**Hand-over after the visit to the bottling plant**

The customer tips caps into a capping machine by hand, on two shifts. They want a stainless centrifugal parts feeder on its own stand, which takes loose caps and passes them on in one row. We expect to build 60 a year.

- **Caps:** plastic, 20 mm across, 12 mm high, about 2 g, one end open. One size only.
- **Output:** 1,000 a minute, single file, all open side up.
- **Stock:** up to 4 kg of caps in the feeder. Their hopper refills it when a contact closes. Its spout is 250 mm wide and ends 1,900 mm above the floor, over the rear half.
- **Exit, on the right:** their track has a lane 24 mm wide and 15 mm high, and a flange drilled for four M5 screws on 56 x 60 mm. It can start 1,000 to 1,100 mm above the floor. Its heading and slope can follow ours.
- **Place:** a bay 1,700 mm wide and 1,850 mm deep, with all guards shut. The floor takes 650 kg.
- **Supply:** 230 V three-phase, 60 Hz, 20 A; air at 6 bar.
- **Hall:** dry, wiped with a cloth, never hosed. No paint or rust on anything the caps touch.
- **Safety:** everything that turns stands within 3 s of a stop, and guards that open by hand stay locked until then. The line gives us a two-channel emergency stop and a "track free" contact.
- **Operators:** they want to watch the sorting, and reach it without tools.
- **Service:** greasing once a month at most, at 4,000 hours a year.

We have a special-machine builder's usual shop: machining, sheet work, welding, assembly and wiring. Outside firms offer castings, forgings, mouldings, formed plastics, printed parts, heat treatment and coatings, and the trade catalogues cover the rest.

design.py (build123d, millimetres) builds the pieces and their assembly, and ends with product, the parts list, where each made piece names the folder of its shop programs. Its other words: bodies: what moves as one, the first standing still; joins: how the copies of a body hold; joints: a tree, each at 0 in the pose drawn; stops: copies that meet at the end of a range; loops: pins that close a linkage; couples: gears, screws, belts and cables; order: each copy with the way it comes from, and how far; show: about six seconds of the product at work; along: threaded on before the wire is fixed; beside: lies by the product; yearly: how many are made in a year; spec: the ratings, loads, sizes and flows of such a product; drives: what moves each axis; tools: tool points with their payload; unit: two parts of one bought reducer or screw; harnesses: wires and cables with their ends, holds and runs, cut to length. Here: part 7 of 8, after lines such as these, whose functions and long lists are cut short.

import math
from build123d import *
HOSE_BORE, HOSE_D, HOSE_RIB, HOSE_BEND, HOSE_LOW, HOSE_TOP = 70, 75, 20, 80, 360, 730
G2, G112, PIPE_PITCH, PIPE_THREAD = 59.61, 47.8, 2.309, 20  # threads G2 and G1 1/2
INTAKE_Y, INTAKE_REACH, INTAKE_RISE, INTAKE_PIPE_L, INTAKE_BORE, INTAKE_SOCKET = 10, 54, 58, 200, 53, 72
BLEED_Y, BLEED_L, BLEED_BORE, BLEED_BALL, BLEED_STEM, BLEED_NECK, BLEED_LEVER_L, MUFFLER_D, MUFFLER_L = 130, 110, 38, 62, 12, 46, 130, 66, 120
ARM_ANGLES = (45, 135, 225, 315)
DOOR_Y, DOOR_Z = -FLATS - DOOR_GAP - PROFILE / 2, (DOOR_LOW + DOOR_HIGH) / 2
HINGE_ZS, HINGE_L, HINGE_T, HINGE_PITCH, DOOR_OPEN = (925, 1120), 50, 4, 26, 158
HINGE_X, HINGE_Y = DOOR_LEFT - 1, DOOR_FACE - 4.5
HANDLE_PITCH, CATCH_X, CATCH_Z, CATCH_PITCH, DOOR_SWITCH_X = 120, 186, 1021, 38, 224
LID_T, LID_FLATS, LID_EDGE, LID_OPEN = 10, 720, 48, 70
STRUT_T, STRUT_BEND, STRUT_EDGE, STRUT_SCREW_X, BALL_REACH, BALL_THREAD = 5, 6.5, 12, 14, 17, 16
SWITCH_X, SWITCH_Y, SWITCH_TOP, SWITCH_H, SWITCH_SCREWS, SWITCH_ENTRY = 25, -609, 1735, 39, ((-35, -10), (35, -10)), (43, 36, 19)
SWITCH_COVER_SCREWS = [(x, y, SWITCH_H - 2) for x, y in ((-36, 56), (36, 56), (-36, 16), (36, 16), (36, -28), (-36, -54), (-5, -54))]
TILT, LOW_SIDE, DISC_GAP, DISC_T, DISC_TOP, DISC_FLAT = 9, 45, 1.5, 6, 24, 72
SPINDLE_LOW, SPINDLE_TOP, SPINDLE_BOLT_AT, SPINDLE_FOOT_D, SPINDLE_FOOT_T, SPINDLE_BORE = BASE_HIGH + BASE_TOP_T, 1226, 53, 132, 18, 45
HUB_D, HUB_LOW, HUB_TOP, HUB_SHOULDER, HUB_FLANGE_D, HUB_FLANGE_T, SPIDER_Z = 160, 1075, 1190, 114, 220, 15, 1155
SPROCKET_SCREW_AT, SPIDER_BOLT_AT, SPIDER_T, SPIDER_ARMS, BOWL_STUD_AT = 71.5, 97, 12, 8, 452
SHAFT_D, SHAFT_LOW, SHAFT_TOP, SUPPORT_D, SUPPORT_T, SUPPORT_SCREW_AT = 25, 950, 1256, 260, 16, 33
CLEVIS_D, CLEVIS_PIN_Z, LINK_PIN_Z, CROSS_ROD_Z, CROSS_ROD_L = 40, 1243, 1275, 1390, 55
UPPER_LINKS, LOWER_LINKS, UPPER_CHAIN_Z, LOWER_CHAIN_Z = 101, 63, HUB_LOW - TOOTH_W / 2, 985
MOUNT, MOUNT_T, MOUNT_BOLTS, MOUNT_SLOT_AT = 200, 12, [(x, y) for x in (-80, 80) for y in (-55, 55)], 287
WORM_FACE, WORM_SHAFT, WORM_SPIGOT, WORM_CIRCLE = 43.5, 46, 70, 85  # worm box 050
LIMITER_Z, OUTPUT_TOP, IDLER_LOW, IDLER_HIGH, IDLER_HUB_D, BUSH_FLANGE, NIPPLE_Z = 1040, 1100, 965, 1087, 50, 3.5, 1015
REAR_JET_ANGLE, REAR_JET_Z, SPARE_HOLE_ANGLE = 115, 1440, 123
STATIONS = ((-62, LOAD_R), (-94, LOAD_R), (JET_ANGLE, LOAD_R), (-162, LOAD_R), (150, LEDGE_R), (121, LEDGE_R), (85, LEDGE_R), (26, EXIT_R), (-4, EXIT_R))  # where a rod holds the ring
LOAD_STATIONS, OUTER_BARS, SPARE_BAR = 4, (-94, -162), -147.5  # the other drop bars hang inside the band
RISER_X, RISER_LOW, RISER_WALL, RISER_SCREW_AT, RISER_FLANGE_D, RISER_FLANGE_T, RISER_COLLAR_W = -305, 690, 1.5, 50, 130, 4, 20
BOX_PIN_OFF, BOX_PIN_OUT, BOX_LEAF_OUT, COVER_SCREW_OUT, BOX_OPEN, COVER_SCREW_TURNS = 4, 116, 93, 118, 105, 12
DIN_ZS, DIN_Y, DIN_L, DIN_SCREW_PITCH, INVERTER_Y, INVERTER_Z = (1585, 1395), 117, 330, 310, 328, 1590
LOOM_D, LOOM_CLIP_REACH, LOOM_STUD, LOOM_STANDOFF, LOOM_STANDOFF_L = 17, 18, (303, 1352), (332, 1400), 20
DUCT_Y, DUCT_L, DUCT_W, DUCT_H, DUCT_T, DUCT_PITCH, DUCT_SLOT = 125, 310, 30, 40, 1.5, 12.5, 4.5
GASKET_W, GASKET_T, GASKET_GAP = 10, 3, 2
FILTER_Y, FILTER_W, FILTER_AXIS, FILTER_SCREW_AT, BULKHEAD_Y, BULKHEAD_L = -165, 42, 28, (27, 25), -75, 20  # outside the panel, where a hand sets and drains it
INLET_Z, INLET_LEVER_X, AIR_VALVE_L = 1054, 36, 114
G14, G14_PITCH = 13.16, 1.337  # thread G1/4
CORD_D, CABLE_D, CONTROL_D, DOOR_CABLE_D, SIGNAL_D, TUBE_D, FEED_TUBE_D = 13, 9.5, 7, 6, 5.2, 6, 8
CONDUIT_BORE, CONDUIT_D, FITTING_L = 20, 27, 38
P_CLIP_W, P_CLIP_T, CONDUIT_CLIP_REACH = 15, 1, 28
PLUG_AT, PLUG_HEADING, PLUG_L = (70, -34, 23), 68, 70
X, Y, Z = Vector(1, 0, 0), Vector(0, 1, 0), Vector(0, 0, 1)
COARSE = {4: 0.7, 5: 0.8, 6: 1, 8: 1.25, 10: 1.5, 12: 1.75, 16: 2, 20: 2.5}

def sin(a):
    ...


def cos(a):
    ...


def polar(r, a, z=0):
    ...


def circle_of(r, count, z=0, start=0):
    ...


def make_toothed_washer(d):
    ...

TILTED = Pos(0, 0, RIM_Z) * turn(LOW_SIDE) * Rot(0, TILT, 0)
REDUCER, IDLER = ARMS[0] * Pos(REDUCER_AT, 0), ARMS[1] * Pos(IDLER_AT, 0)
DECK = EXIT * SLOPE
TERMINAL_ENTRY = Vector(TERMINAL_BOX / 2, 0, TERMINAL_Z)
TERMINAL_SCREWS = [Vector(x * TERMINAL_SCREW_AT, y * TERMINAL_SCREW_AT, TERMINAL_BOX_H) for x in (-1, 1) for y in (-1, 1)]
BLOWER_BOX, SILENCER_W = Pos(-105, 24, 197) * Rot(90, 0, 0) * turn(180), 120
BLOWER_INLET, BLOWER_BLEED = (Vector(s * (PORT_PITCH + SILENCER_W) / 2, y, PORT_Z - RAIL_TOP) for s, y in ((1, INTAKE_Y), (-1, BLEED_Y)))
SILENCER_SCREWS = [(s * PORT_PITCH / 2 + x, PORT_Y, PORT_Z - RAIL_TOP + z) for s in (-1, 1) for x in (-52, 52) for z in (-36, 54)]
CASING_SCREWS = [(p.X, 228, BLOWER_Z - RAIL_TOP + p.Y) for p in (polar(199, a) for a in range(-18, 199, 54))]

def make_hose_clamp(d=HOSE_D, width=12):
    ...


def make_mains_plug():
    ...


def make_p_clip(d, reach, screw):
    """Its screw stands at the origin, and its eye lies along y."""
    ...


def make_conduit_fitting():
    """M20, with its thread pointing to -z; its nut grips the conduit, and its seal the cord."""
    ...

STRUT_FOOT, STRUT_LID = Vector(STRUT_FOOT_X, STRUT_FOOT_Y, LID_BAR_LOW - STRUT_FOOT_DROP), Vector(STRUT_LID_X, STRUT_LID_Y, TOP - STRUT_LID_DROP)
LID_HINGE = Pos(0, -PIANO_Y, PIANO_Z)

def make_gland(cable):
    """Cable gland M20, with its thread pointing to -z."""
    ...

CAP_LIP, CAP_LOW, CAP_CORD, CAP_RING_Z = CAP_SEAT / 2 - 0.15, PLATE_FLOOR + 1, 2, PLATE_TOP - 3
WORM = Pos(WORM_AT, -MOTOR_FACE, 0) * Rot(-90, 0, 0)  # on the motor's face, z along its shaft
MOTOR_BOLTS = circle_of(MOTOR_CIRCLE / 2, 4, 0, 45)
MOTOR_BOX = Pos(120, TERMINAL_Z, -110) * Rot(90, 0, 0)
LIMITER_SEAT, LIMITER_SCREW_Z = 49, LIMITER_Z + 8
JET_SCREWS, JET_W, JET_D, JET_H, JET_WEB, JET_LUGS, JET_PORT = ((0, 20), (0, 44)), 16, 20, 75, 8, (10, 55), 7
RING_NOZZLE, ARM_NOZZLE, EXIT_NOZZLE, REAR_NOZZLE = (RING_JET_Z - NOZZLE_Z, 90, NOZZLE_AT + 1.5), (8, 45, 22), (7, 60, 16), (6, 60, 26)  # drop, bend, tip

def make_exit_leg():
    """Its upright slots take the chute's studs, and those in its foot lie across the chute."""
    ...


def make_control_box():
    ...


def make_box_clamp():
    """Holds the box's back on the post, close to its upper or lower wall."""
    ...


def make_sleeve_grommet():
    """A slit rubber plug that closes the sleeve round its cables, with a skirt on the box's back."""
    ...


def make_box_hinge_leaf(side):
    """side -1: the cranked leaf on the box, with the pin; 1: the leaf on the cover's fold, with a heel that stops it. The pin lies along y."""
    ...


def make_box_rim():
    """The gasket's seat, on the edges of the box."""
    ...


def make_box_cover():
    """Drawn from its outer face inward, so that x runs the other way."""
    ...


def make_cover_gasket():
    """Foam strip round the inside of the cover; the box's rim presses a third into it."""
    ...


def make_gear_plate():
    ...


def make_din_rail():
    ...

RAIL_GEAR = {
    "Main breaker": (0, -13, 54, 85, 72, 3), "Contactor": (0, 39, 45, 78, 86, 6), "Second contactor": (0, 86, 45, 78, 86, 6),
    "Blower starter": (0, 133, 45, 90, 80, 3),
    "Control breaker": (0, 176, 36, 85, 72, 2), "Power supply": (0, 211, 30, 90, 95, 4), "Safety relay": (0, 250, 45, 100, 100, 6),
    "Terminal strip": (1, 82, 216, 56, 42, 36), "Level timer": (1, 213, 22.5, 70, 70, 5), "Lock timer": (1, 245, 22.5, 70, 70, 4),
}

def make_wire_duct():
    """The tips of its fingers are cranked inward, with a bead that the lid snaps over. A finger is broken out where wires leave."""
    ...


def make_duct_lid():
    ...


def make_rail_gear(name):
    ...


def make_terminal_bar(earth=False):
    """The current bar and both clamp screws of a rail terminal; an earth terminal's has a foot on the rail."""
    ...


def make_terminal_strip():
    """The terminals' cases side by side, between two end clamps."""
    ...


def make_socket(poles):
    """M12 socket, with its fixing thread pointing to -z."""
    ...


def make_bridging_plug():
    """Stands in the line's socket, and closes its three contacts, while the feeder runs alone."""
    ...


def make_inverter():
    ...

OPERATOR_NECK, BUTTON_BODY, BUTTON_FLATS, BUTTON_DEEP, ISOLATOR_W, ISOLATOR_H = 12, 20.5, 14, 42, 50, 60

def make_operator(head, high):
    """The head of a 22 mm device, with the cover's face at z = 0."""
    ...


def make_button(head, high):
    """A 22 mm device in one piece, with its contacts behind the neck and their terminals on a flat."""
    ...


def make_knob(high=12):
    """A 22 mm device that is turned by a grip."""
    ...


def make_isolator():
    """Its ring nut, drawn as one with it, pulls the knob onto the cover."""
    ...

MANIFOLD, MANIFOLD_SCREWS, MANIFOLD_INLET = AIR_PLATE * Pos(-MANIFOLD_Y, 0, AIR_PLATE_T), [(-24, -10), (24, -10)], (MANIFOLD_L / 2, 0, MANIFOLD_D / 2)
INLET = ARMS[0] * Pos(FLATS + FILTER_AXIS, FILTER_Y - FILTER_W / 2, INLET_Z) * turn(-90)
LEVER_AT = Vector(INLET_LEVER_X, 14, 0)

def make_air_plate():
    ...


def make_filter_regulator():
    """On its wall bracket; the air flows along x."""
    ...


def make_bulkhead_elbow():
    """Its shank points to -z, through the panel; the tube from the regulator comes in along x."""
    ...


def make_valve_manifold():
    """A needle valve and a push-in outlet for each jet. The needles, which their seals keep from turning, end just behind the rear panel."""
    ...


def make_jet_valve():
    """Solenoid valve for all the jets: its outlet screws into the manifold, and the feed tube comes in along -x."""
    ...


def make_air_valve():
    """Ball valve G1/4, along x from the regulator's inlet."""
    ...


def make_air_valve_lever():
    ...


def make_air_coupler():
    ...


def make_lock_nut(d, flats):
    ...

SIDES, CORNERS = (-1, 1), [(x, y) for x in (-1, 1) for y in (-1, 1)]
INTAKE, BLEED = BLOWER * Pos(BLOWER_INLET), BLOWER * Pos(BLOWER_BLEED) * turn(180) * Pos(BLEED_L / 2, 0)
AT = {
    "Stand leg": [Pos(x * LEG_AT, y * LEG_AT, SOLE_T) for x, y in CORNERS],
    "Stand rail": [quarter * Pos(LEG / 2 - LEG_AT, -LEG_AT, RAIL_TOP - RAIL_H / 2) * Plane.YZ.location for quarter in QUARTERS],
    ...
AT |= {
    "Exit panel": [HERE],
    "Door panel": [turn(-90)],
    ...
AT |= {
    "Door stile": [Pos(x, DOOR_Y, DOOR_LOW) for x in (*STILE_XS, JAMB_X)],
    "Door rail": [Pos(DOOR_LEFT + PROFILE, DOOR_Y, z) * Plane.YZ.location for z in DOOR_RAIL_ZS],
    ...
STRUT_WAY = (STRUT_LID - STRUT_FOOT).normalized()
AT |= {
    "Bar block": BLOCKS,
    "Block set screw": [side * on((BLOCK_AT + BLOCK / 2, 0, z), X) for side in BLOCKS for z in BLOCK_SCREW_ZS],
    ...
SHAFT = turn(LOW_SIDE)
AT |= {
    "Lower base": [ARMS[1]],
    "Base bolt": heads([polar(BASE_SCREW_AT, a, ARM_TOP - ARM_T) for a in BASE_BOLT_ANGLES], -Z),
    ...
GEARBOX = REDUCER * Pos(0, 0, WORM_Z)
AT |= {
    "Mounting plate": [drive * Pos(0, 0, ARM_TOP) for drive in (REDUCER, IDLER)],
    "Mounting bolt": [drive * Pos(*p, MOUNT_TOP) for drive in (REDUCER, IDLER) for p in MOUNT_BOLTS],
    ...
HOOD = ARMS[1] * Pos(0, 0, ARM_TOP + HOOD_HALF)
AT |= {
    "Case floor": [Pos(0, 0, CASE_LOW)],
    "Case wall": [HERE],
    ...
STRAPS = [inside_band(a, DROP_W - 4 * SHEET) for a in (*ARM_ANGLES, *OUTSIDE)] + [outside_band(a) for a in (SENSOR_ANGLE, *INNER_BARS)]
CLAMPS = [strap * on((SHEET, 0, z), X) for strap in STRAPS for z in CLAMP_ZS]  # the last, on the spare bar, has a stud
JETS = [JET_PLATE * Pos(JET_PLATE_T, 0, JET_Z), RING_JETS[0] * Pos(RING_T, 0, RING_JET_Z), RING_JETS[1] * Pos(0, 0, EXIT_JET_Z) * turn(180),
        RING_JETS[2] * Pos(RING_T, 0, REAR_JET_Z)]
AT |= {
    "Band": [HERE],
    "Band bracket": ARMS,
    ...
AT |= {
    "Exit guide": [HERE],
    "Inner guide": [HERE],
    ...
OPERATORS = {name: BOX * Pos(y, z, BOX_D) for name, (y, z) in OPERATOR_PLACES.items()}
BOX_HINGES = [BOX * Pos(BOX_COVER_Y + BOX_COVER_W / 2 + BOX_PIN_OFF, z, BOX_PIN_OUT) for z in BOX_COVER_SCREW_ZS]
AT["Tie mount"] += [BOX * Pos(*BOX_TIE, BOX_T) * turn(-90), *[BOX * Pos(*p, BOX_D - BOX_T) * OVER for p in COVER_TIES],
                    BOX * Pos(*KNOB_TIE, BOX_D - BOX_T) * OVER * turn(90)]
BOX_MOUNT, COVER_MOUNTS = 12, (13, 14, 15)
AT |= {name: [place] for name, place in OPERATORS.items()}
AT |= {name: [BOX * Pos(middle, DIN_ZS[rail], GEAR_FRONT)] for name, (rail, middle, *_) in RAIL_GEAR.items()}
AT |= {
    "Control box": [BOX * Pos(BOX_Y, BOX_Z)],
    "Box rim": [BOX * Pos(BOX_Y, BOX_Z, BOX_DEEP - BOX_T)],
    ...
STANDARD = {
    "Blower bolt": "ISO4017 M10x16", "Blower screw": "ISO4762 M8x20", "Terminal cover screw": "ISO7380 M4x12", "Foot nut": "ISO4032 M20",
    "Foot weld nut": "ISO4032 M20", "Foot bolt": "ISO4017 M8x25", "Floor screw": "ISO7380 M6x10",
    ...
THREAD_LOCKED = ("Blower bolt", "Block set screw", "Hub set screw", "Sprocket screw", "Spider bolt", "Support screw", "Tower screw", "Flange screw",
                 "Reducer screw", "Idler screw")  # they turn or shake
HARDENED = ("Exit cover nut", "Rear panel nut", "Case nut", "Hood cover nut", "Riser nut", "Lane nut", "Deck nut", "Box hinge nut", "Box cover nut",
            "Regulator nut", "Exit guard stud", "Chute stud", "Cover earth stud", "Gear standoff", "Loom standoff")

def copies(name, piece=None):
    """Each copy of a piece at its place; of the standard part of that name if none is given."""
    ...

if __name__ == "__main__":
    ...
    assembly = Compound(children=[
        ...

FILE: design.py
        *copies("Riser collar", make_hose_clamp(HOSE_BORE, RISER_COLLAR_W)),  # Riser collar
        *copies("Riser screw"),  # Riser screw
        *copies("Riser nut"),  # Riser nut
        *copies("Exit leg", make_exit_leg()),  # Exit leg
        *copies("Exit leg washer"),  # Exit leg washer
        *copies("Exit leg bolt"),  # Exit leg bolt
        *copies("Stop button", make_button(24, 12)),  # Stop button
        *copies("Start button", make_button(24, 12)),  # Start button
        *copies("Emergency stop", make_button(40, 34)),  # Emergency stop
        *copies("Unlock switch", make_knob()),  # Unlock switch
        *copies("Speed knob", make_knob()),  # Speed knob
        *copies("Isolator knob", make_operator(45, 30)),  # Isolator knob
        *copies("Main breaker", make_rail_gear("Main breaker")),  # Main breaker
        *copies("Contactor", make_rail_gear("Contactor")),  # Contactor
        *copies("Second contactor", make_rail_gear("Second contactor")),  # Second contactor
        *copies("Blower starter", make_rail_gear("Blower starter")),  # Blower starter
        *copies("Control breaker", make_rail_gear("Control breaker")),  # Control breaker
        *copies("Power supply", make_rail_gear("Power supply")),  # Power supply
        *copies("Safety relay", make_rail_gear("Safety relay")),  # Safety relay
        *copies("Level timer", make_rail_gear("Level timer")),  # Level timer
        *copies("Lock timer", make_rail_gear("Lock timer")),  # Lock timer
        *copies("Terminal strip", make_terminal_strip()),  # Terminal strip
        *copies("Terminal bar", make_terminal_bar()),  # Terminal bar
        *copies("Earth terminal bar", make_terminal_bar(earth=True)),  # Earth terminal bar
        *copies("Control box", make_control_box()),  # Control box
        *copies("Box rim", make_box_rim()),  # Box rim
        *copies("Box clamp", make_box_clamp()),  # Box clamp
        *copies("Sleeve grommet", make_sleeve_grommet()),  # Sleeve grommet
        *copies("Box bolt"),  # Box bolt
        *copies("Gear plate", make_gear_plate()),  # Gear plate
        *copies("Gear nut"),  # Gear nut
        *copies("Gear standoff"),  # Gear standoff
        *copies("Gear screw"),  # Gear screw
        *copies("Earth stud"),  # Earth stud
        *copies("Cover earth stud"),  # Cover earth stud
        *copies("Frame earth stud"),  # Frame earth stud
        *copies("Stud toothed washer", make_toothed_washer(5)),  # Stud toothed washer
        *copies("Earth stud nut"),  # Earth stud nut
        *copies("Earth lug nut"),  # Earth lug nut
        *copies("Loom stud"),  # Loom stud
        *copies("Loom standoff"),  # Loom standoff
        *copies("Loom clip", make_p_clip(LOOM_D, LOOM_CLIP_REACH, 5)),  # Loom clip
        *copies("Loom clip nut"),  # Loom clip nut
        *copies("Loom clip screw"),  # Loom clip screw
        *copies("Wire duct", make_wire_duct()),  # Wire duct
        *copies("Duct lid", make_duct_lid()),  # Duct lid
        *copies("DIN rail", make_din_rail()),  # DIN rail
        *copies("Rail toothed washer", make_toothed_washer(4)),  # Rail toothed washer
        *copies("Rail screw"),  # Rail screw
        *copies("Inverter", make_inverter()),  # Inverter
        *copies("Inverter screw"),  # Inverter screw
        *copies("Box cover", make_box_cover()),  # Box cover
        *copies("Cover gasket", make_cover_gasket()),  # Cover gasket
        *copies("Box cover screw"),  # Box cover screw
        *copies("Box cover nut"),  # Box cover nut
        *copies("Box hinge leaf", make_box_hinge_leaf(-1)),  # Box hinge leaf
        *copies("Cover hinge leaf", make_box_hinge_leaf(1)),  # Cover hinge leaf
        *copies("Box hinge screw"),  # Box hinge screw
        *copies("Box hinge nut"),  # Box hinge nut
        *copies("Button nut", make_lock_nut(22, 26)),  # Button nut
        *copies("Isolator", make_isolator()),  # Isolator
        *copies("Hopper socket", make_socket(4)),  # Hopper socket
        *copies("Line socket", make_socket(8)),  # Line socket
        *copies("Bridging plug", make_bridging_plug()),  # Bridging plug
        *copies("Socket nut", make_lock_nut(16, 19)),  # Socket nut
        *copies("Conduit fitting", make_conduit_fitting()),  # Conduit fitting
        *copies("Cable gland", make_gland(CABLE_D)),  # Cable gland
        *copies("Gland nut", make_lock_nut(20, 26)),  # Gland nut
        *copies("Mains plug", make_mains_plug()),  # Mains plug
        *copies("Air plate", make_air_plate()),  # Air plate
        *copies("Air plate screw"),  # Air plate screw
        *copies("Filter regulator", make_filter_regulator()),  # Filter regulator
        *copies("Regulator screw"),  # Regulator screw
        *copies("Regulator nut"),  # Regulator nut
        *copies("Bulkhead elbow", make_bulkhead_elbow()),  # Bulkhead elbow
        *copies("Bulkhead nut", make_lock_nut(G14, 19)),  # Bulkhead nut
        *copies("Valve manifold", make_valve_manifold()),  # Valve manifold
        *copies("Jet valve", make_jet_valve()),  # Jet valve
        *copies("Air gear screw"),  # Air gear screw
        *copies("Air valve", make_air_valve()),  # Air valve
        *copies("Air valve lever", make_air_valve_lever()),  # Air valve lever
        *copies("Air coupler", make_air_coupler()),  # Air coupler
    ])


# The product


def named(*names):
    """All copies of a piece, or, for (piece, numbers), those with these numbers."""
    picks = [(name, range(1, len(AT[name]) + 1)) if isinstance(name, str) else name for name in names]
    return [f"{name}-{k}" for name, numbers in picks for k in numbers]


def xyz(v):
    return [round(c, 4) for c in Vector(v)]


def made(material, finish, *names):
    return {name: {"folder": name.lower().replace(" ", "_").replace("-", "_"), "material": material, "finish": finish} for name in names}


def bought(what, finish, grams, *threads, **more):
    return {"bought": what, "finish": finish, "grams": grams, **({"threads": list(threads)} if threads else {}), **more}


def thread(male, d, start, way, length, pitch=None):
    return {"male": male, "d": d, "pitch": pitch or COARSE[d], "from": xyz(start), "to": xyz(Vector(start) + way * length)}


def pipe_thread(male, d, start, way):
    return thread(male, d, start, way, PIPE_THREAD + (not male), PIPE_PITCH)


def terminal_threads(place):
    floor = Plane(place)
    return [thread(False, 20, floor.from_local_coords(TERMINAL_ENTRY), -floor.x_dir, 9, 1.5),
            *[thread(False, 4, floor.from_local_coords(p), -floor.z_dir, 12) for p in TERMINAL_SCREWS]]


def joined(how, firsts, seconds):
    """Joins two lists of copies in pairs; the shorter list is shared out evenly."""
    count = max(len(firsts), len(seconds))
    return [[firsts[k * len(firsts) // count], seconds[k * len(seconds) // count], how] for k in range(count)]


def put(way, travel, *names):
    return {"put": named(*names), "from": xyz(way), "travel": travel}


def fit(name, travel, numbers=None, way=Z):
    """Steps that bring each copy along way in its own frame; those that come from one side share a step."""
    sides = {}
    for k in numbers or range(1, len(AT[name]) + 1):
        place = AT[name][k - 1]
        sides.setdefault(tuple(xyz((place * Pos(way)).position - place.position)), []).append(k)
    return [put(side, travel, (name, ks)) for side, ks in sides.items()]


def led(name, travel, asides):
    """Steps that lead each copy in from the side, then along its axis."""
    return [{"put": named((name, [k])), "path": [xyz(Plane(place).z_dir * travel), xyz(aside)]} for k, (place, aside) in enumerate(zip(AT[name], asides), 1)]


def unit(name, way, travel, *steps):
    """A group that is built aside, and the step that puts it in."""
    return [{"group": name, "steps": list(steps)}, {"put": ["@" + name], "from": xyz(way), "travel": travel}]


def first(*names):
    return {"put": named(*names)}


def hinge(name, base, at, axis, **more):
    return {"name": name, "type": "hinge", "on": base, "moves": name, "at": xyz(at), "axis": xyz(axis), **more}


def slide(name, base, at, axis, **more):
    return hinge(name, base, at, axis, **more) | {"type": "slide"}


STAINLESS, STEEL, ALUMINIUM, BLACK, CLEAR_PC = "stainless steel", "steel", "aluminium", "black plastic", "clear"
MOTOR = "three-phase motor NEMA 56C, 0.37 kW, 1725 rpm, 230/460 V, fan cooled"
SIDE_CHANNEL = "side-channel blower, three-phase 230 V 1.5 kW, 200 m3/h"
RAIL_TERMINALS = "36 rail terminals 2.5 mm2, with earth terminals and end clamps"
WORM_BOX = "worm reducer, size 050, 40:1, hollow shaft 25, NEMA 56C input"
GAS_SPRING = "gas spring 8/18, 400 N, stroke 100, 280 long, with ball joints M8"
TONGUE_SWITCH = "guard-locking tongue switch, spring-locked, release solenoid 24 V 7 W, with auxiliary release"
SLIM_SWITCH = "slim guard-locking tongue switch, spring-locked to 1000 N, release solenoid 24 V 7 W, with auxiliary release"
DOOR_ACTUATOR = "actuator for a guard-locking switch: tongue on a holding magnet 30 N"
BUTT_HINGE, PIANO_HINGE = "butt hinge 50 x 50 for profile 25", "piano hinge 60 x 1.5 x 1230, stainless"
BOX_HINGE, BLEED_VALVE = f"cranked cabinet hinge 60, stainless, opening {BOX_OPEN} degrees", "ball valve G1 1/2, male and female, full bore"
LIMITER, BALL_VALVE = "friction torque limiter 70 N m, bore 25, with sprocket no. 50, 42 teeth", "ball valve G1/4, male and female, venting, lockable"
GLAND_THREAD = thread(True, 20, (0, 0, 0), -Z, 9, 1.5)
NECK_THREAD, BLOCK_THREAD = thread(True, 22, (0, 0, -1), -Z, 11, 1), thread(False, 22, (0, 0, 0), -Z, OPERATOR_NECK, 1)
CATCH_THREADS = [thread(False, 4, (0, s * CATCH_PITCH / 2, 0), -Z, 13) for s in SIDES]

PIECES = {
    **made("mild steel S235", "#5f6160 paint", "Stand leg", "Stand rail", "Sole plate", "Stand pad", "Blower bar"),
    **made("stainless steel 304", STAINLESS, "Long arm", "Short arm", "Arm end", "Brace", "Box post", "Post", "Post cap",
           "Post foot", "Gusset", "Post lug", "Lifting tab", "Cable sleeve", "Earth spacer",
           "Floor guard", "Front floor guard", "Exit panel", "Door panel", "Plain panel", "Exit cover", "Switch shelf",
           "Infeed chute", "Chute strap",
           "Band", "Load ring", "Guide ring", "Hat bracket", "Clamp strap", "Jet plate", "Arm nozzle", "Ring nozzle",
           "Sensor plate", "Hold-down rail", "Return ramp", "Guard strip",
           "Exit guide", "Dead plate", "Exit cheek", "Turn strip", "Exit chute", "Air riser", "Riser flange", "Exit leg",
           "Control box", "Box rim", "Box cover", "Air plate",
           "Lid bar", "Ring stay", "Shield stay", "Exit tab", "Exit support", "Skirt strip", "Case floor", "Case wall",
           "Case clip", "Reducer cover", "Idler cover", "Chain hood", "Hood cover", "Jamb shim", "Chute deck", "Chute roof", "Box clamp",
           "Inner guide", "Lane cover", "Lane spacer", "Duct end", "Chute flange", "Chute baffle", "Exit nozzle", "Rear nozzle", "Rear panel"),
    **made("mild steel S235", "black paint", "Exit guard"),
    **made("structural steel S355", "zinc steel", "Strut bracket", "Strut foot bracket"),
    **made("stainless steel 303", STAINLESS, "Shield spacer"),
    **made("galvanised steel DX51D", "zinc steel", "Gear plate"),
    **made("aluminium 6063-T6", ALUMINIUM, "Door stile", "Door rail"),
    **made("aluminium 6061-T6", ALUMINIUM, "Corner plate", "Jamb bar", "Bar block", "Lower base", "Tower", "Tower foot", "Reducer spacer",
           "Band bracket", "Drop bar", "Arm post",
           "Wiper", "Jet arm", "Hold-down arm", "Sensor arm", "Jet block", "Hold-down block", "Hanger"),
    **made("mild steel S235", "zinc steel", "Base top", "Support plate", "Spider plate", "Spider arm", "Bowl sprocket",
           "Mounting plate", "Nut plate", "Idler hub"),
    **made("steel C45", "blackened steel", "Spindle housing", "Disc shaft", "Rim housing", "Inner spacer", "Bearing spacer", "Clevis", "Link",
           "Drive sleeve", "Drive flange", "Output shaft", "Idler post"),
    **made("aluminium A356", "#6d6a63 anodised aluminium", "Bowl"),
    **made("aluminium 6061-T6", "#1c1c1e anodised aluminium", "Disc plate"),
    **made("phosphor bronze", "bronze", "Drive roller"),
    **made("ABS", BLACK, "Disc"),
    **made("acetal (POM)", BLACK, "Disc cap"),
    **made("PC", CLEAR_PC, "Door pane", "Front lid", "Rear lid", "Lid rib", "Chute flap"),
    **made("PC", "clear green plastic", "Ramp skirt", "Splash guard", "Side shield"),
    **{name: {"bought": size + " with thread lock" * (name in THREAD_LOCKED), "finish": STAINLESS} for name, size in STANDARD.items()},
    **{name: {"bought": STANDARD[name], "finish": STAINLESS, "material": "hardened stainless steel"} for name in HARDENED},
    **{f"{where} bearing {ring}": {"bought": f"BEARING {number}"} for where, number in (("Shaft", 6205), ("Rim", 6016), ("Tower", 6016))
       for ring in ("inner", "outer")},
    "Blower": bought(SIDE_CHANNEL, "#141b26 paint", 26000, *terminal_threads(BLOWER_BOX),
                     *[thread(False, 8, p, Y, 24) for p in SILENCER_SCREWS + CASING_SCREWS],
                     pipe_thread(False, G2, BLOWER_INLET, -X), pipe_thread(False, G112, BLOWER_BLEED, X)),
    "Intake elbow": bought("malleable iron pipe elbow G2, male and female", "zinc steel", 750, pipe_thread(True, G2, (0, 0, 0), -X),
                           pipe_thread(False, G2, (INTAKE_REACH, 0, INTAKE_RISE), -Z)),
    "Intake pipe": bought(f"barrel nipple G2 x {INTAKE_PIPE_L}", "zinc steel", 950, pipe_thread(True, G2, (0, 0, 0), Z),
                          pipe_thread(True, G2, (0, 0, INTAKE_PIPE_L), -Z)),
    "Intake filter": bought("blower inlet filter G2 with hood, paper element 5 micron, 230 m3/h", "black paint", 1100, pipe_thread(False, G2, (0, 0, 0), Z)),
    "Bleed valve": bought(BLEED_VALVE, "nickel", 900, pipe_thread(True, G112, (-BLEED_L / 2, 0, 0), -X), pipe_thread(False, G112, (BLEED_L / 2, 0, 0), -X)),
    "Bleed lever": bought(BLEED_VALVE, "black paint", 400),
    "Bleed muffler": bought("exhaust muffler G1 1/2", BLACK, 220, pipe_thread(True, G112, (0, 0, 0), -Z)),
    "Blower terminal cover": bought(SIDE_CHANNEL, "#141b26 paint", 85),
    "Conduit clip": bought(f"P-clip {CONDUIT_D} x {P_CLIP_W} for M8", "black paint", 18),
    "Hose": bought("suction hose 70, wire reinforced", "#e3dcc3 plastic", 600, material="TPU"),

    "Hose clamp": bought("worm-drive hose clamp 60-80", STAINLESS, 30),
    "Riser collar": bought(f"bolt clamp 68-73, {RISER_COLLAR_W} wide", STAINLESS, 60),
    "Levelling foot": bought("levelling foot M20 x 100, base 100 with two bolt holes", STAINLESS, 780, thread(True, 20, (0, 0, 28), Z, 100)),
    "Lid switch": bought(TONGUE_SWITCH, "#d8222a plastic", 345, thread(False, 20, SWITCH_ENTRY, -X, 12, 1.5),
                         *[thread(False, 4, Vector(p) - Z * 2, -Z, 8) for p in SWITCH_COVER_SCREWS]),
    "Switch cover": bought(TONGUE_SWITCH, "#d8222a plastic", 45),
    "Switch bezel": bought(TONGUE_SWITCH, STAINLESS, 10),
    "Lid release": bought(TONGUE_SWITCH, STAINLESS, 2),
    "Tie mount": bought("adhesive cable tie mount 25 x 25", "white plastic", 2),
    "Mains plug": bought("locking plug, three-phase 250 V 20 A", "#3a3620 plastic", 150, thread(False, 20, (0, 0, PLUG_L), -Z, 10, 1.5)),
    "Lid key": bought("bent actuator key for a tongue switch", STAINLESS, 35),
    "Switch gland": bought("cable gland M20, 6 to 12", "#8fa0b5 plastic", 10, GLAND_THREAD),
    "Door slot nut": bought("slot nut M5 for profile 25", "zinc steel", 4, thread(False, 5, (0, 0, -0.5), -Z, 4.7)),
    "Jamb slot nut": bought("slot nut M5 for profile 25", "zinc steel", 4, thread(False, 5, (0, 0, -0.5), -Z, 4.7)),
    "Hinge jamb leaf": bought(BUTT_HINGE, ALUMINIUM, 15),
    "Hinge door leaf": bought(BUTT_HINGE, ALUMINIUM, 15),
    "Door handle": bought("bridge handle 120", BLACK, 50),
    "Door magnet": bought(DOOR_ACTUATOR, BLACK, 40, *CATCH_THREADS),
    "Door key": bought(DOOR_ACTUATOR, STAINLESS, 7),
    "Door switch": bought(SLIM_SWITCH, BLACK, 320, *CATCH_THREADS),
    "Door release": bought(SLIM_SWITCH, STAINLESS, 2),
    "Piano bar leaf": bought(PIANO_HINGE, STAINLESS, 540),
    "Piano lid leaf": bought(PIANO_HINGE, STAINLESS, 490),
    "Ball stud": bought(GAS_SPRING, "zinc steel", 16, thread(True, 8, (0, 0, 0), -Z, BALL_THREAD)),
    "Gas spring tube": bought(GAS_SPRING, "black paint", 110),
    "Gas spring rod": bought(GAS_SPRING, "blackened steel", 70),
    "Key": bought("parallel key DIN 6885 A 8 x 7 x 28", STEEL, 12),
    "Circlip": bought("circlip DIN 471 80 x 2.5", "blackened steel", 30),
    "Disc spring washer": bought("conical spring lock washer DIN 6796 M8", STAINLESS, 3),
    "Cap ring": bought(f"O-ring 88 x {CAP_CORD}, NBR 70", "black rubber", 1, material="rubber NBR"),
    "Link bush": bought("sintered bronze bush 10 x 14 x 6", "bronze", 3),
    "Thrust washer": bought("PTFE-lined bronze thrust washer 10 x 24 x 1.5", "bronze", 5),
    "Idler bush": bought("sintered bronze flanged bush 25 x 32 x 32", "bronze", 80),
    "Grease nipple": bought("grease nipple M6", "zinc steel", 3, thread(True, 6, (0, 0, 0), -Z, 5.5)),
    "Track nipple": bought("long grease nipple M6", "zinc steel", 5, thread(True, 6, (0, 0, 0), -Z, 5.5)),
    "Clamp collar": bought("clamp collar 25 x 45 x 15", "blackened steel", 120),
    "Disc sprocket": bought("hub sprocket no. 50, 30 teeth, bore 25 with keyway", STEEL, 1500, thread(False, 6, (SHAFT_D / 2 + 3, 0, -18), X, 14.5)),
    "Upper idler sprocket": bought("weld-on plate sprocket no. 50, 30 teeth, bore 50", STEEL, 950, material="mild steel S235"),
    "Lower idler sprocket": bought("weld-on plate sprocket no. 50, 22 teeth, bore 50", STEEL, 450, material="mild steel S235"),
    "Torque limiter": bought(LIMITER, "blackened steel", 1300, thread(False, 6, (0, -SHAFT_D / 2, LIMITER_SCREW_Z), -Y, 15.5)),
    "Reducer sprocket": bought(LIMITER, STEEL, 2000),
    "Upper chain": bought(f"roller chain no. 50, {UPPER_LINKS} links with an offset link", "blackened steel", 1600),
    "Lower chain": bought(f"roller chain no. 50, {LOWER_LINKS} links with an offset link", "blackened steel", 1000),
    "Reducer case": bought(WORM_BOX, "#3c5a80 paint", 2300, *[thread(False, 8, p, Z, 17) for p in circle_of(WORM_CIRCLE / 2, 4, -WORM_FACE, 45)]),
    "Reducer wheel": bought(WORM_BOX, STEEL, 900),
    "Reducer worm": bought(WORM_BOX, STEEL, 500),
    "Motor case": bought(MOTOR, "#3c5a80 paint", 7500, *[thread(False, 9.525, p, -Z, 18, 1.588) for p in MOTOR_BOLTS], *terminal_threads(MOTOR_BOX)),
    "Motor terminal cover": bought(MOTOR, "#3c5a80 paint", 85),
    "Terminal box gland": bought("brass cable gland M20, 6 to 12", "nickel", 40, GLAND_THREAD),
    "Motor shaft": bought(MOTOR, STEEL, 2500),
    "Motor bolt": bought("socket cap screw 3/8-16 x 1 with thread lock", "zinc steel", 22, thread(True, 9.525, (0, 0, 0), -Z, 25.4, 1.588)),
    "Jet elbow": bought("push-in elbow M5 for tube 6", "nickel", 7, thread(True, 5, (0, 0, 0), -Z, 4)),
    "Level sensor": bought("photoelectric sensor 24 V, diffuse, with M12 plug", "#f2d000 plastic", 110),
    **{f"{where} toothed washer": bought(f"toothed lock washer DIN 6797 A M{d}", STAINLESS, grams)
       for where, d, grams in (("Earth", 6, 0.3), ("Stud", 5, 0.2), ("Rail", 4, 0.1))},
    "Loom clip": bought(f"cushioned P-clip {LOOM_D} x {P_CLIP_W} for M5", "black paint", 10),
    "Wire duct": bought(f"slotted wire duct {DUCT_W} x {DUCT_H}, self-adhesive", "grey plastic", 55, material="PVC"),
    "Duct lid": bought(f"lid for a wire duct {DUCT_W} wide", "grey plastic", 25, material="PVC"),
    "Cover gasket": bought(f"self-adhesive foam strip {GASKET_W} x {GASKET_T}", "black rubber", 10, material="foam"),
    "Sleeve grommet": bought("slit grommet for five cables, bore 41, EPDM", "black rubber", 24, material="rubber EPDM"),
    "Box hinge leaf": bought(BOX_HINGE, STAINLESS, 24),
    "Cover hinge leaf": bought(BOX_HINGE, STAINLESS, 15),
    "DIN rail": bought(f"DIN rail 35 x 7.5 x {DIN_L}", "zinc steel", 115),
    "Main breaker": bought("circuit breaker, three poles, curve C, 13 A", "light grey plastic", 360),
    "Blower starter": bought("motor starter 4 to 6.3 A", "light grey plastic", 300),
    "Control breaker": bought("circuit breaker, two poles, 2 A", "light grey plastic", 240),
    "Power supply": bought("rail power supply 24 V 60 W", "light grey plastic", 280),
    "Contactor": bought("contactor 12 A, coil 24 V, two mirror break contacts", "dark grey plastic", 480),
    "Second contactor": bought("contactor 12 A, coil 24 V, two mirror break contacts", "dark grey plastic", 480),
    "Safety relay": bought("safety relay 24 V, two channels, monitored start, two instant and two delayed outputs", "#f2d000 plastic", 330),
    "Level timer": bought("time relay 24 V", "light grey plastic", 90),
    "Lock timer": bought("safety time relay 24 V, on-delay, set to 10 s", "#f2d000 plastic", 120),
    "Terminal strip": bought(RAIL_TERMINALS, "grey plastic", 220),
    "Terminal bar": bought(RAIL_TERMINALS, "brass", 5, material="brass"),
    "Earth terminal bar": bought(RAIL_TERMINALS, "brass", 9, material="brass"),
    "Inverter": bought("inverter 230 V 0.4 kW", "dark grey plastic", 700),
    "Stop button": bought("push button 22, black, two break contacts", BLACK, 25, NECK_THREAD),
    "Start button": bought("push button 22, green, one make contact", "green plastic", 25, NECK_THREAD),
    "Emergency stop": bought("emergency stop 22, mushroom 40, two break contacts", "#d8222a plastic", 50, NECK_THREAD),
    "Unlock switch": bought("selector switch 22, two positions, one make contact", BLACK, 30, NECK_THREAD),
    "Speed knob": bought("potentiometer 22, 5 kohm, with knob", BLACK, 30, NECK_THREAD),
    "Isolator knob": bought("lockable isolator knob 22", "#d8222a plastic", 50, NECK_THREAD),
    "Button nut": bought("ring nut M22 for a push button", BLACK, 2, thread(False, 22, (0, 0, 0), Z, 5, 1)),
    "Isolator": bought("isolator, three poles, 20 A, with ring nut", "dark grey plastic", 160, BLOCK_THREAD),
    "Hopper socket": bought("panel socket M12, four poles, with leads", "nickel", 22, thread(True, 16, (0, 0, 0), -Z, 9, 1.5)),
    "Line socket": bought("panel socket M12, eight poles, with leads", "nickel", 24, thread(True, 16, (0, 0, 0), -Z, 9, 1.5),
                          thread(False, 12, (0, 0, 14), -Z, 8, 1)),
    "Bridging plug": bought("bridging plug M12, eight poles", BLACK, 12, thread(True, 12, (0, 0, 14), -Z, 6, 1)),
    "Socket nut": bought("brass lock nut M16", "nickel", 5, thread(False, 16, (0, 0, 0), Z, 5, 1.5)),
    "Conduit fitting": bought("conduit fitting M20 with cable seal, 10 to 14", "nickel", 95, GLAND_THREAD),
    "Cable gland": bought("cable gland M20, 6 to 12", BLACK, 10, GLAND_THREAD),
    "Gland nut": bought("gland lock nut M20", BLACK, 3, thread(False, 20, (0, 0, 0), Z, 5, 1.5)),
    "Filter regulator": bought("filter regulator G1/4 with gauge and bracket, 10 bar", "dark grey plastic", 330,
                               thread(False, G14, (-FILTER_W / 2, 0, FILTER_AXIS), X, 12.5, G14_PITCH)),
    "Valve manifold": bought("manifold of four self-locking needle valves, inlet G1/4, push-in 6", ALUMINIUM, 210,
                             thread(False, G14, MANIFOLD_INLET, -X, 12.5, G14_PITCH)),
    "Jet valve": bought("solenoid valve G1/4, normally shut, 600 l/min, push-in 8, 24 V 3 W", "light grey plastic", 150, thread(True, G14, (0, 0, 0), -X, 10, G14_PITCH)),
    "Air valve": bought(BALL_VALVE, "nickel", 220, thread(True, G14, (0, 0, 0), -X, 10, G14_PITCH),
                        thread(False, G14, (AIR_VALVE_L, 0, 0), -X, 12.5, G14_PITCH)),
    "Air valve lever": bought(BALL_VALVE, "#d8222a plastic", 30),
    "Bulkhead elbow": bought("push-in bulkhead elbow for tube 8", "nickel", 40, thread(True, G14, (0, 0, 0), -Z, BULKHEAD_L, G14_PITCH)),
    "Bulkhead nut": bought("bulkhead nut G1/4", "nickel", 7, thread(False, G14, (0, 0, 0), Z, 5, G14_PITCH)),
    "Air coupler": bought("quick coupler G1/4", BLACK, 60, thread(True, G14, (0, 0, 0), -Z, 10, G14_PITCH)),
}

BODIES = {
    "frame": named("Long arm"),
    "bowl": named("Bowl", "Rim housing", "Rim bearing outer", "Bowl sprocket", "Sprocket screw", "Spider plate", "Spider arm",
                  "Spider bolt", "Bowl stud", "Bowl lock nut", "Bowl jack nut", "Bowl clamp nut"),
    "disc shaft": named("Disc shaft", "Shaft bearing inner", ("Key", [1]), "Disc sprocket", ("Hub set screw", [1]), "Clevis", "Clevis pin", "Link pin"),
    "link": named("Link", "Link bush", "Thrust washer", "Cross rod"),
    "roller 1": ["Drive roller-1"],
    "roller 2": ["Drive roller-2"],
    "disc": named("Disc", "Drive sleeve", "Tower bearing inner", "Circlip", "Drive flange", "Flange screw", "Track nipple", "Disc plate",
                  "Disc spring washer", "Disc bolt", "Disc cap", "Cap ring"),
    "reducer": named("Output shaft", "Reducer wheel", ("Key", [2, 3]), ("Clamp collar", [1]), "Torque limiter", "Reducer sprocket", ("Hub set screw", [2])),
    "motor": named("Motor shaft", "Reducer worm"),
    "idler": named("Idler hub", "Idler bush", "Grease nipple", "Upper idler sprocket", "Lower idler sprocket"),
    "lid": named("Front lid", ("Piano lid leaf", [1]), "Front lid screw", "Front lid nut", "Strut bracket", "Strut lid screw",
                 "Strut lid nut", ("Ball stud", [2]), ("Ball stud nut", [2]),
                 "Lid key", "Key screw", "Key nut"),
    "strut": named("Gas spring tube"),
    "strut rod": named("Gas spring rod"),
    "door": named(("Door stile", [1, 2]), "Door rail", "Door pane", "Corner plate", "Corner screw", "Door slot nut",
                  "Hinge door leaf", "Door leaf screw", "Door handle", "Handle screw",
                  "Door magnet", "Door key", "Magnet screw"),
    "air valve": named("Air valve lever"),
    "bleed valve": named("Bleed lever"),
    "box cover": named("Box cover", "Cover gasket", "Cover hinge leaf", ("Box hinge screw", range(5, 9)), ("Box hinge nut", range(5, 9)),
                       "Cover earth stud", ("Stud toothed washer", [2]), ("Earth stud nut", [2]), ("Earth lug nut", [2]), *OPERATORS, "Button nut", "Isolator",
                       "Loom standoff", ("Loom clip", [2]), "Loom clip screw", ("Tie mount", COVER_MOUNTS)),
    **{f"cover screw {k}": named(("Box cover screw", [k])) for k in (1, 2)},
}

LEGS, POSTS, ARM_AT_POSTS = named("Stand leg"), named("Box post", "Post"), ["Long arm-1", "Short arm-1", "Long arm-1", "Short arm-2"]
JOINS = [
    *joined("weld", LEGS, named("Sole plate")),
    *joined("weld", named(("Stand leg", [4, 2, 1, 3])), named("Stand pad")),
    *joined("weld", named(("Stand leg", [1, 3, 3, 4, 4, 2, 2, 1])), named("Stand rail")),
    *joined("weld", named(("Stand rail", [2, 4, 2, 4])), named("Blower bar")),
    *joined("weld", named("Long arm"), named("Short arm")),
    *joined("weld", ARM_AT_POSTS, named("Arm end")),
    *joined("weld", ARM_AT_POSTS, named("Brace")),
    *joined("weld", ARM_AT_POSTS[1:] + ARM_AT_POSTS[:1], named("Brace")),
    *joined("weld", ARM_AT_POSTS, named("Gusset")),
    *[join for piece in ("Arm end", "Post cap", "Post foot", "Gusset", "Post lug", "Lifting tab") for join in joined("weld", POSTS, named(piece))],
    *joined("weld", named("Box post"), named("Cable sleeve")),
    *joined("weld", named("Post foot"), named("Foot weld nut")),
    *joined("weld", named("Door panel"), named("Switch shelf")),
    *joined("weld", named("Infeed chute"), named("Chute strap")),
    *joined("weld", named("Spider plate"), named("Spider arm")),
    *joined("weld", named("Idler hub"), named("Upper idler sprocket", "Lower idler sprocket")),
    *joined("weld", named("Case wall"), named("Case floor", "Case clip")),
    *joined("weld", named("Control box"), named("Box rim")),
    *joined("weld", named("Load ring"), named("Hat bracket")[:LOAD_STATIONS] + named("Shield stay")),
    *joined("weld", named("Guide ring"), named("Hat bracket")[LOAD_STATIONS:]),
    *joined("weld", named("Exit chute"), named("Air riser", "Chute deck", "Duct end", "Chute baffle", "Chute flange")),
    *joined("weld", named("Exit cheek"), named("Turn strip")),
    *joined("weld", named("Exit guide"), named("Exit tab")),
    *joined("weld", named("Dead plate"), named("Exit guide", "Inner guide", "Exit cheek")),
    *joined("weld", named("Lane cover"), named("Lane spacer")),
    *joined("clamp", named("Air riser"), named("Riser collar")),
    *joined("clamp", named("Hose"), named("Hose clamp", "Blower", "Air riser")),
    *joined("clamp", named("Output shaft", "Idler post"), named("Clamp collar")),
    *joined("press", named("Spindle housing"), named(("Shaft bearing outer", [2]))),
    *joined("press", named("Disc shaft"), named("Shaft bearing inner")),
    *joined("press", named("Rim housing"), named("Rim bearing outer")),
    *joined("press", named("Drive sleeve"), named("Tower bearing inner")),
    *joined("press", named("Clevis"), named("Clevis pin", "Link pin")),
    *joined("press", named("Link"), named("Link bush", "Cross rod")),
    *joined("press", named("Idler hub"), named("Idler bush")),
    # The O-ring is stretched into the cap's groove, and holds in the plate by its squeeze; the cap is prised off for service
    *joined("press", named("Disc plate"), named("Cap ring")),
    *joined("snap", named("Disc cap"), named("Cap ring")),
    *joined("glue", named("Jet block"), named("Arm nozzle", "Ring nozzle", "Exit nozzle", "Rear nozzle")),
    *joined("press", named("Exit panel"), named("Exit cover nut", "Exit guard stud", "Regulator nut")),
    *joined("press", named("Rear panel"), named("Rear panel nut")),
    *joined("press", named("Front floor guard"), named("Riser nut")),
    *joined("press", named("Inner guide"), named("Lane nut")),
    *joined("press", named("Chute deck"), named("Deck nut")),
    *joined("press", named("Exit chute"), named("Chute stud")),
    *joined("press", named("Case clip", ("Case floor", [1, 1])), named("Case nut")),
    *joined("press", named(("Chain hood", [1, 1, 2, 2])), named("Hood cover nut")),
    *joined("press", named("Control box"), named("Box cover nut", "Gear standoff")),
    *joined("press", named("Box cover"), named("Cover earth stud", "Loom standoff")),
    *joined("press", named("Gear plate"), named("Gear nut", "Earth stud", "Loom stud")),
    *joined("press", named("Control box", "Box cover"), named("Box hinge nut")),
    *joined("press", named("Cable sleeve"), named("Sleeve grommet")),
    *joined("glue", named("Box cover"), named("Cover gasket")),
    *joined("glue", named("Gear plate"), named("Wire duct")),
    *joined("snap", named("Wire duct"), named("Duct lid")),
    *joined("glue", named("Exit panel", "Box post", "Box post", ("Gusset", [1, 1]), ("Post lug", [1]), ("Bar block", [1]),
                          ("Drop bar", [len(AT["Drop bar"])]), "Door panel", ("Blower bar", [2]), "Box post", "Control box", ("Box cover", [1, 1, 1])),
            named("Tie mount")),
    *joined("snap", named("Drive sleeve"), named("Circlip")),
    *[[f"{name}-1", f"DIN rail-{rail + 1}", "snap"] for name, (rail, *_) in RAIL_GEAR.items()],
]

DISC_AXIS, WORM_AXIS, ROD_AXIS, OUTWARD = Plane(TILTED).z_dir, Plane(GEARBOX * WORM).z_dir, polar(1, LOW_SIDE), polar(1, ARM_ANGLES[0])
JOINTS = [
    hinge("bowl", "frame", (0, 0, HUB_LOW), -Z),
    hinge("disc shaft", "frame", (0, 0, SPINDLE_LOW), -Z),
    # The disc sets these travels: the link rocks 1.2 degrees each way, the rollers slide 4.7. They have no range of their own
    hinge("link", "disc shaft", (0, 0, LINK_PIN_Z), ROD_AXIS),
    *[slide(f"roller {k}", "link", place.position, ROD_AXIS) for k, place in enumerate(AT["Drive roller"], 1)],
    hinge("disc", "frame", TILTED.position, -DISC_AXIS),
    hinge("reducer", "frame", GEARBOX.position, -Z),
    hinge("idler", "frame", IDLER.position + Z * IDLER_LOW, -Z),
    hinge("motor", "frame", (GEARBOX * WORM).position, WORM_AXIS),
    # Gas pressure, not friction, holds the lid against its open stop; below about 10 degrees it sinks shut
    hinge("lid", "frame", LID_HINGE.position, -X, range=[0, LID_OPEN], holds_by=["Gas spring tube-1", "Gas spring rod-1"]),
    # The lid sets the strut's swing of 67 degrees and the 66 that it uses of its stroke; they have no range of their own
    hinge("strut", "frame", STRUT_FOOT, STRUT_WAY) | {"type": "ball"},
    slide("strut rod", "strut", STRUT_FOOT, STRUT_WAY),
    hinge("door", "frame", (HINGE_X, HINGE_Y, DOOR_Z), -Z, range=[0, DOOR_OPEN], holds_by=["Door magnet-1", "Door switch-1"]),
    # The ball's seats, inside each valve, hold its lever
    hinge("air valve", "frame", (INLET * Pos(LEVER_AT)).position, Plane(INLET).y_dir, range=[0, 90], holds_by=["Air valve-1", "Air valve lever-1"]),
    hinge("bleed valve", "frame", BLEED.position + Z * BLEED_NECK, -Z, range=[0, 90], holds_by=["Bleed valve-1", "Bleed lever-1"]),
    *[hinge(f"cover screw {k}", "frame", place.position, Plane(place).z_dir, range=[0, 360 * COVER_SCREW_TURNS], pitch=COARSE[4], comes_out=True) | {"type": "screw"}
      for k, place in enumerate(AT["Box cover screw"], 1)],
    hinge("box cover", "frame", BOX_HINGES[0].position, Z, range=[0, BOX_OPEN], after={f"cover screw {k}": 360 * COVER_SCREW_TURNS for k in (1, 2)}),
]

ORDER = [
    first("Sole plate"), put(Z, 50, "Stand leg"), put(Z, 400, ("Stand rail", [1, 3])), put(Z, 400, ("Stand rail", [2, 4])),
    put(Z, 50, "Stand pad"), put(Z, 400, "Blower bar"), *unit("blower", Z, 400, first("Blower"), *fit("Conduit clip", 20), *fit("Blower screw", 25)),
    *fit("Blower bolt", 20), *fit("Terminal box gland", 15, [1]), put(X, 30, "Intake elbow"), put(Z, 30, "Intake pipe"), put(Z, 25, "Intake filter"),
    put(-X, 30, "Bleed valve", "Bleed lever"), *fit("Bleed muffler", 30),
    *fit("Tie mount", 10, [10]), *unit("mains plug", Z, 10, first("Mains plug"), *fit("Conduit fitting", 15, [2])),
    *unit("frame", Z, 100,
          first("Long arm"), put(Z, 150, "Short arm"), *fit("Arm end", 30, way=X), put(Z, 100, "Brace"), *fit("Box post", 60, way=X), *fit("Post", 60, way=X),
          *[step for k in range(1, 5) for step in unit(f"post foot {k}", -Z, 40, first(("Post foot", [k])), *fit("Foot weld nut", 20, [k]))],
          put(Z, 20, "Post cap"), *fit("Gusset", 100, way=-X), *fit("Post lug", 70, way=-X),
          *fit("Lifting tab", 80, way=-X), *fit("Cable sleeve", 70),
          put(-Z, 20, "Foot nut"), put(-Z, 130, "Levelling foot"), *fit("Floor guard", 500, way=polar(1, 45)), *fit("Front floor guard", 500, way=polar(1, 45)),
          *fit("Tie mount", 10, [*range(2, 7), 11]), *fit("Riser nut", 10), *fit("Floor screw", 15), put(Z, 200, "Lower base"),
          *fit("Base bolt", 150), put(-Z, 150, "Nut plate")),
    *led("Foot bolt", 26, [polar(200, a) for a in ARM_ANGLES for _ in SIDES]),
    *unit("air gear", -OUTWARD, 300, first("Air plate"), *unit("manifold", -OUTWARD, 20, first("Valve manifold"), *fit("Jet valve", 15, way=X)),
          *fit("Air gear screw", 30)),
    *fit("Air plate screw", 300),
    *unit("spindle", Z, 100,
          first("Spindle housing"),
          *unit("disc shaft", -Z, 250, first("Disc shaft"), put(-Z, 100, ("Shaft bearing inner", [1]), ("Shaft bearing outer", [1]))),
          put(Z, 50, ("Shaft bearing inner", [2]), ("Shaft bearing outer", [2])), put(-Z, 100, "Base top"), *fit("Spindle screw", 45),
          *fit("Key", 15, [1], X), put(-Z, 50, "Disc sprocket"), *fit("Hub set screw", 20, [1])),
    *fit("Base top screw", 50),
    *unit("gearmotor", Z, 100,
          first("Reducer case", "Reducer wheel", "Reducer worm"), put(-WORM_AXIS, 60, "Motor case", "Motor shaft"),
          *fit("Terminal box gland", 15, [2]), *led("Motor bolt", 27, [Z * z for z in (-100, -100, 100, 100)]),
          *unit("output shaft", Z, 120, first("Output shaft"), *fit("Key", 15, [2, 3], X)),
          put(-Z, 30, ("Clamp collar", [1])), put(-Z, 50, "Reducer spacer"), put(-Z, 30, ("Mounting plate", [1])), *fit("Reducer screw", 75)),
    *unit("idler", Z, 100, first("Idler post"), put(-Z, 30, ("Mounting plate", [2])), *fit("Idler screw", 40)),
    *led("Mounting bolt", 31, [polar(400, a + (0 if x > 0 else math.copysign(90, y))) for a in ARM_ANGLES[:2] for x, y in MOUNT_BOLTS]),
    *fit("Blower terminal cover", 150, way=-Y), *fit("Motor terminal cover", 20), *fit("Terminal cover screw", 15),
    *unit("chain case", Z, 220, first("Case wall"), put(Z, 30, "Case clip"), *fit("Case nut", 10, range(1, 9)), put(-Z, 20, "Case floor"),
          *fit("Case nut", 10, [9, 10])),
    *fit("Case screw", 200),
    put(Z, 90, "Torque limiter", "Reducer sprocket"), *fit("Hub set screw", 180, [2]),
    *unit("idler hub", Z, 150, first("Idler hub"), put(Z, 30, "Upper idler sprocket"), put(-Z, 30, "Lower idler sprocket"),
          *fit("Idler bush", 40, way=-Z), *fit("Grease nipple", 15)),
    put(Z, 30, ("Clamp collar", [2])),
    *unit("rim housing", Z, 200,
          first("Rim housing"), put(-Z, 30, ("Rim bearing inner", [1]), ("Rim bearing outer", [1])),
          put(Z, 110, "Inner spacer"), put(Z, 30, ("Rim bearing inner", [2]), ("Rim bearing outer", [2])),
          put(-Z, 20, "Bowl sprocket"), *fit("Sprocket screw", 25)),
    put(Z, 80, "Bearing spacer"),
    # Each chain is laid round its sprockets and closed with a connecting link
    {"put": named("Lower chain"), "in_place": "wound"}, {"put": named("Upper chain"), "in_place": "wound"},
    *unit("first hood side", Plane(HOOD).y_dir, 300, first(("Chain hood", [1])), *fit("Hood cover nut", 10, [1, 2])),
    {"group": "second hood side", "steps": [first(("Chain hood", [2])), *fit("Hood cover nut", 10, [3, 4])]},
    {"put": ["@second hood side"], "path": [xyz(polar(50, ARM_ANGLES[0])), xyz(polar(100, ARM_ANGLES[1])), xyz(polar(300, ARM_ANGLES[0]))]},
    *led("Hood screw", 12, [polar(400, ARM_ANGLES[1] + a) for a in (90, -15, 90, -15, 90, 90)]), *fit("Hood nut", 10),
    *fit("Hood cover", 20), *fit("Hood cover screw", 10),
    put(X, 130, "Reducer cover"), put(-X, 130, "Idler cover"), *fit("Case cover screw", 12),
    put(Z, 20, "Riser flange"), *fit("Riser screw", 12),
    *unit("exit chute", Z, 100,
          first("Exit chute"), *fit("Chute stud", 25, way=-Z), put(-Z, 60, "Air riser"),
          *unit("deck", Plane(DECK).z_dir, 20, first("Chute deck"), *fit("Deck nut", 10)),
          *fit("Duct end", 20, way=-X), put(Plane(DECK).x_dir, 150, "Chute baffle"), put(X, 60, "Chute flange"),
          {"put": named("Chute roof"), "path": [xyz(Plane(DECK).z_dir * 3), xyz(Plane(DECK).x_dir * -130), xyz(Plane(DECK).z_dir * 60)]},
          *fit("Roof screw", 12), *fit("Exit leg", 30, way=Y), *fit("Chute washer", 20), *fit("Chute nut", 20), put(-Z, 90, "Riser collar")),
    *fit("Exit leg washer", 10), *fit("Exit leg bolt", 20),
    *unit("spider", Z, 150, first("Spider plate"), put(-Z, 50, "Spider arm")), *fit("Spider bolt", 30),
    # The hose is bent by hand and pushed onto both spigots
    put(-Z, 20, ("Hose clamp", [2])), put(-Y, 50, ("Hose clamp", [1])), {"put": named("Hose"), "in_place": "threaded"},
    put(Z, 40, "Clevis"), *fit("Clevis pin", 45), put(Z, 70, "Support plate"), *fit("Support screw", 25),
    *unit("link", Z, 40, first("Link"), *fit("Link bush", 20), *fit("Cross rod", 60), *fit("Drive roller", 20, [1], -Z), *fit("Drive roller", 20, [2])),
    put(Plane(SHAFT).y_dir, 40, "Thrust washer"), *fit("Link pin", 45),
    {"group": "tower", "steps": [
        first("Tower"),
        *unit("drive sleeve", DISC_AXIS, 130, first("Drive sleeve"), put(-DISC_AXIS, 110, ("Tower bearing inner", [2]), ("Tower bearing outer", [2]))),
        put(-DISC_AXIS, 100, ("Tower bearing inner", [1]), ("Tower bearing outer", [1])),
        put(-DISC_AXIS, 80, "Circlip"), put(-Z, 20, "Tower foot"), *fit("Tower screw", 30)]},
    {"put": ["@tower"], "path": [xyz(DISC_AXIS * 120), xyz(ROD_AXIS * -19), xyz(Z * 60)]},
    put(Z, 10, "Tower washer"), *fit("Tower bolt", 35),
    *unit("bowl", Z, 150, first("Bowl"), put(-Z, 30, "Bowl stud"), put(-Z, 130, "Bowl lock nut"), put(-Z, 50, "Bowl jack nut")),
    *led("Bowl clamp nut", 30, circle_of(130, SPIDER_ARMS)[:-1] + [OUTWARD * 300]),
    put(DISC_AXIS, 50, "Drive flange"), *fit("Flange screw", 20), *fit("Track nipple", 15), put(DISC_AXIS, 200, "Disc"), put(DISC_AXIS, 20, "Disc plate"),
    *fit("Disc spring washer", 15), *fit("Disc bolt", 30), *unit("cap", DISC_AXIS, 20, first("Disc cap"), put(-DISC_AXIS, 10, "Cap ring")),
    {"group": "exit head", "steps": [
        first("Dead plate"), put(Z, 20, "Exit guide"), *fit("Exit tab", 20, way=X), *unit("inner guide", Z, 40, first("Inner guide"), *fit("Lane nut", 10)),
        *fit("Exit cheek", 20, [1], -Y), *fit("Exit cheek", 20, [2], Y), *fit("Turn strip", 180, way=-X),
        *unit("lane cover", Z, 30, first("Lane cover"), put(Z, 20, "Lane spacer")), *fit("Lane screw", 40)]},
    {"put": ["@exit head"], "path": [xyz(Z * 180), xyz(polar(-200, ARM_ANGLES[3])), xyz(Z * 350)]},
    *fit("Turn screw", 12),
    *unit("tooling", Z, 400,
          first("Band"), *fit("Drop bar", 30, way=X), *fit("Arm post", 30, way=X), *fit("Clamp strap", 30, range(5, len(STRAPS) + 1), X),
          *fit("Clamp screw", 30, range(9, len(CLAMPS))), *fit("Clamp stud", 30), *fit("Clamp nut", 40), *fit("Tie mount", 10, [8]),
          *unit("load ring", -Z, 100, first("Load ring"), *fit("Hat bracket", 30, range(1, LOAD_STATIONS + 1), X),
                *fit("Shield stay", 30, way=X), *fit("Ring stay", 30, way=X), *fit("Stay screw", 15, [2]),
                *unit("left jet", Plane(JETS[1]).x_dir, 30, first(("Jet block", [2])), put(-Z, JET_H, "Ring nozzle"), put(Z, 10, ("Jet elbow", [2]))),
                *fit("Jet screw", 15, [3, 4])),
          *unit("guide ring", -Z, 100, first("Guide ring"), *fit("Hat bracket", 30, range(LOAD_STATIONS + 1, len(STATIONS) + 1), X),
                *fit("Wiper", 30, way=-X), *fit("Wiper screw", 35), *fit("Wiper nut", 15),
                *unit("right jet", Plane(JETS[2]).x_dir, 30, first(("Jet block", [3])), put(-Z, JET_H, "Exit nozzle"), put(Z, 10, ("Jet elbow", [3]))),
                *unit("rear jet", polar(sin(REAR_NOZZLE[1]), REAR_JET_ANGLE, cos(REAR_NOZZLE[1])), 40,
                      first(("Jet block", [4])), put(-Z, JET_H, "Rear nozzle"), put(Z, 10, ("Jet elbow", [4]))),
                *fit("Jet screw", 15, range(5, 9))),
          *fit("Lap screw", 15), *fit("Lap nut", 15),
          *fit("Stay screw", 15, [1]), put(-Z, 40, "Hat nut"), put(-Z, 40, "Inner bar nut"), *fit("Ring rod", 125), *fit("Rod washer", 70),
          *fit("Outer bar nut", 70),
          *fit("Shield spacer", 30, way=-Z), put(-X, 30, "Side shield"), *fit("Shield screw", 15)),
    *fit("Band bracket", 80, way=-Y), *fit("Clamp strap", 20, range(1, 5), X), *fit("Clamp screw", 30, range(1, 9)),
    *fit("Band nut", 60, way=Y), put(Z, 250, "Band stud"),
    *fit("Exit support", 30, way=-Y), *fit("Exit support washer", 10), *fit("Exit tab washer", 10), *fit("Exit support bolt", 20), *fit("Exit tab bolt", 20),
    *unit("jet arm", Z, 50,
          first("Jet arm"), *fit("Jet plate", 20, way=X), *fit("Plate screw", 15, [1, 2]),
          *unit("arm jet", Plane(JETS[0]).x_dir, 30, first(("Jet block", [1])), put(-Z, JET_H, "Arm nozzle"), put(Z, 10, ("Jet elbow", [1]))),
          *fit("Jet screw", 15, [1, 2])),
    *unit("sensor arm", Z, 50, first("Sensor arm"), *fit("Sensor plate", 20), *fit("Plate screw", 15, [3, 4]), *fit("Level sensor", 20),
          *fit("Sensor screw", 30)),
    *unit("hold-down", Z, 230,
          first("Hold-down block"), put(-Z, 30, "Hold-down rail"), *fit("Hold-down screw", 35), *fit("Hold-down rail nut", 20), put(Z, 30, "Hold-down rod"),
          put(Z, 170, ("Hold-down nut", [1])), put(Z, 70, ("Hold-down nut", [2])),
          put(Z, 60, "Hold-down arm"), put(Z, 40, ("Hold-down nut", [3]))),
    *fit("Arm washer", 10), *fit("Arm screw", 35),
    put(Z, 60, "Bar block"), *fit("Block set screw", 25), *fit("Tie mount", 10, [7]), put(Z, 30, "Bar rod"),
    put(Z, 130, ("Bar nut", [1, 2])), put(Z, 60, ("Bar nut", [3, 4])),
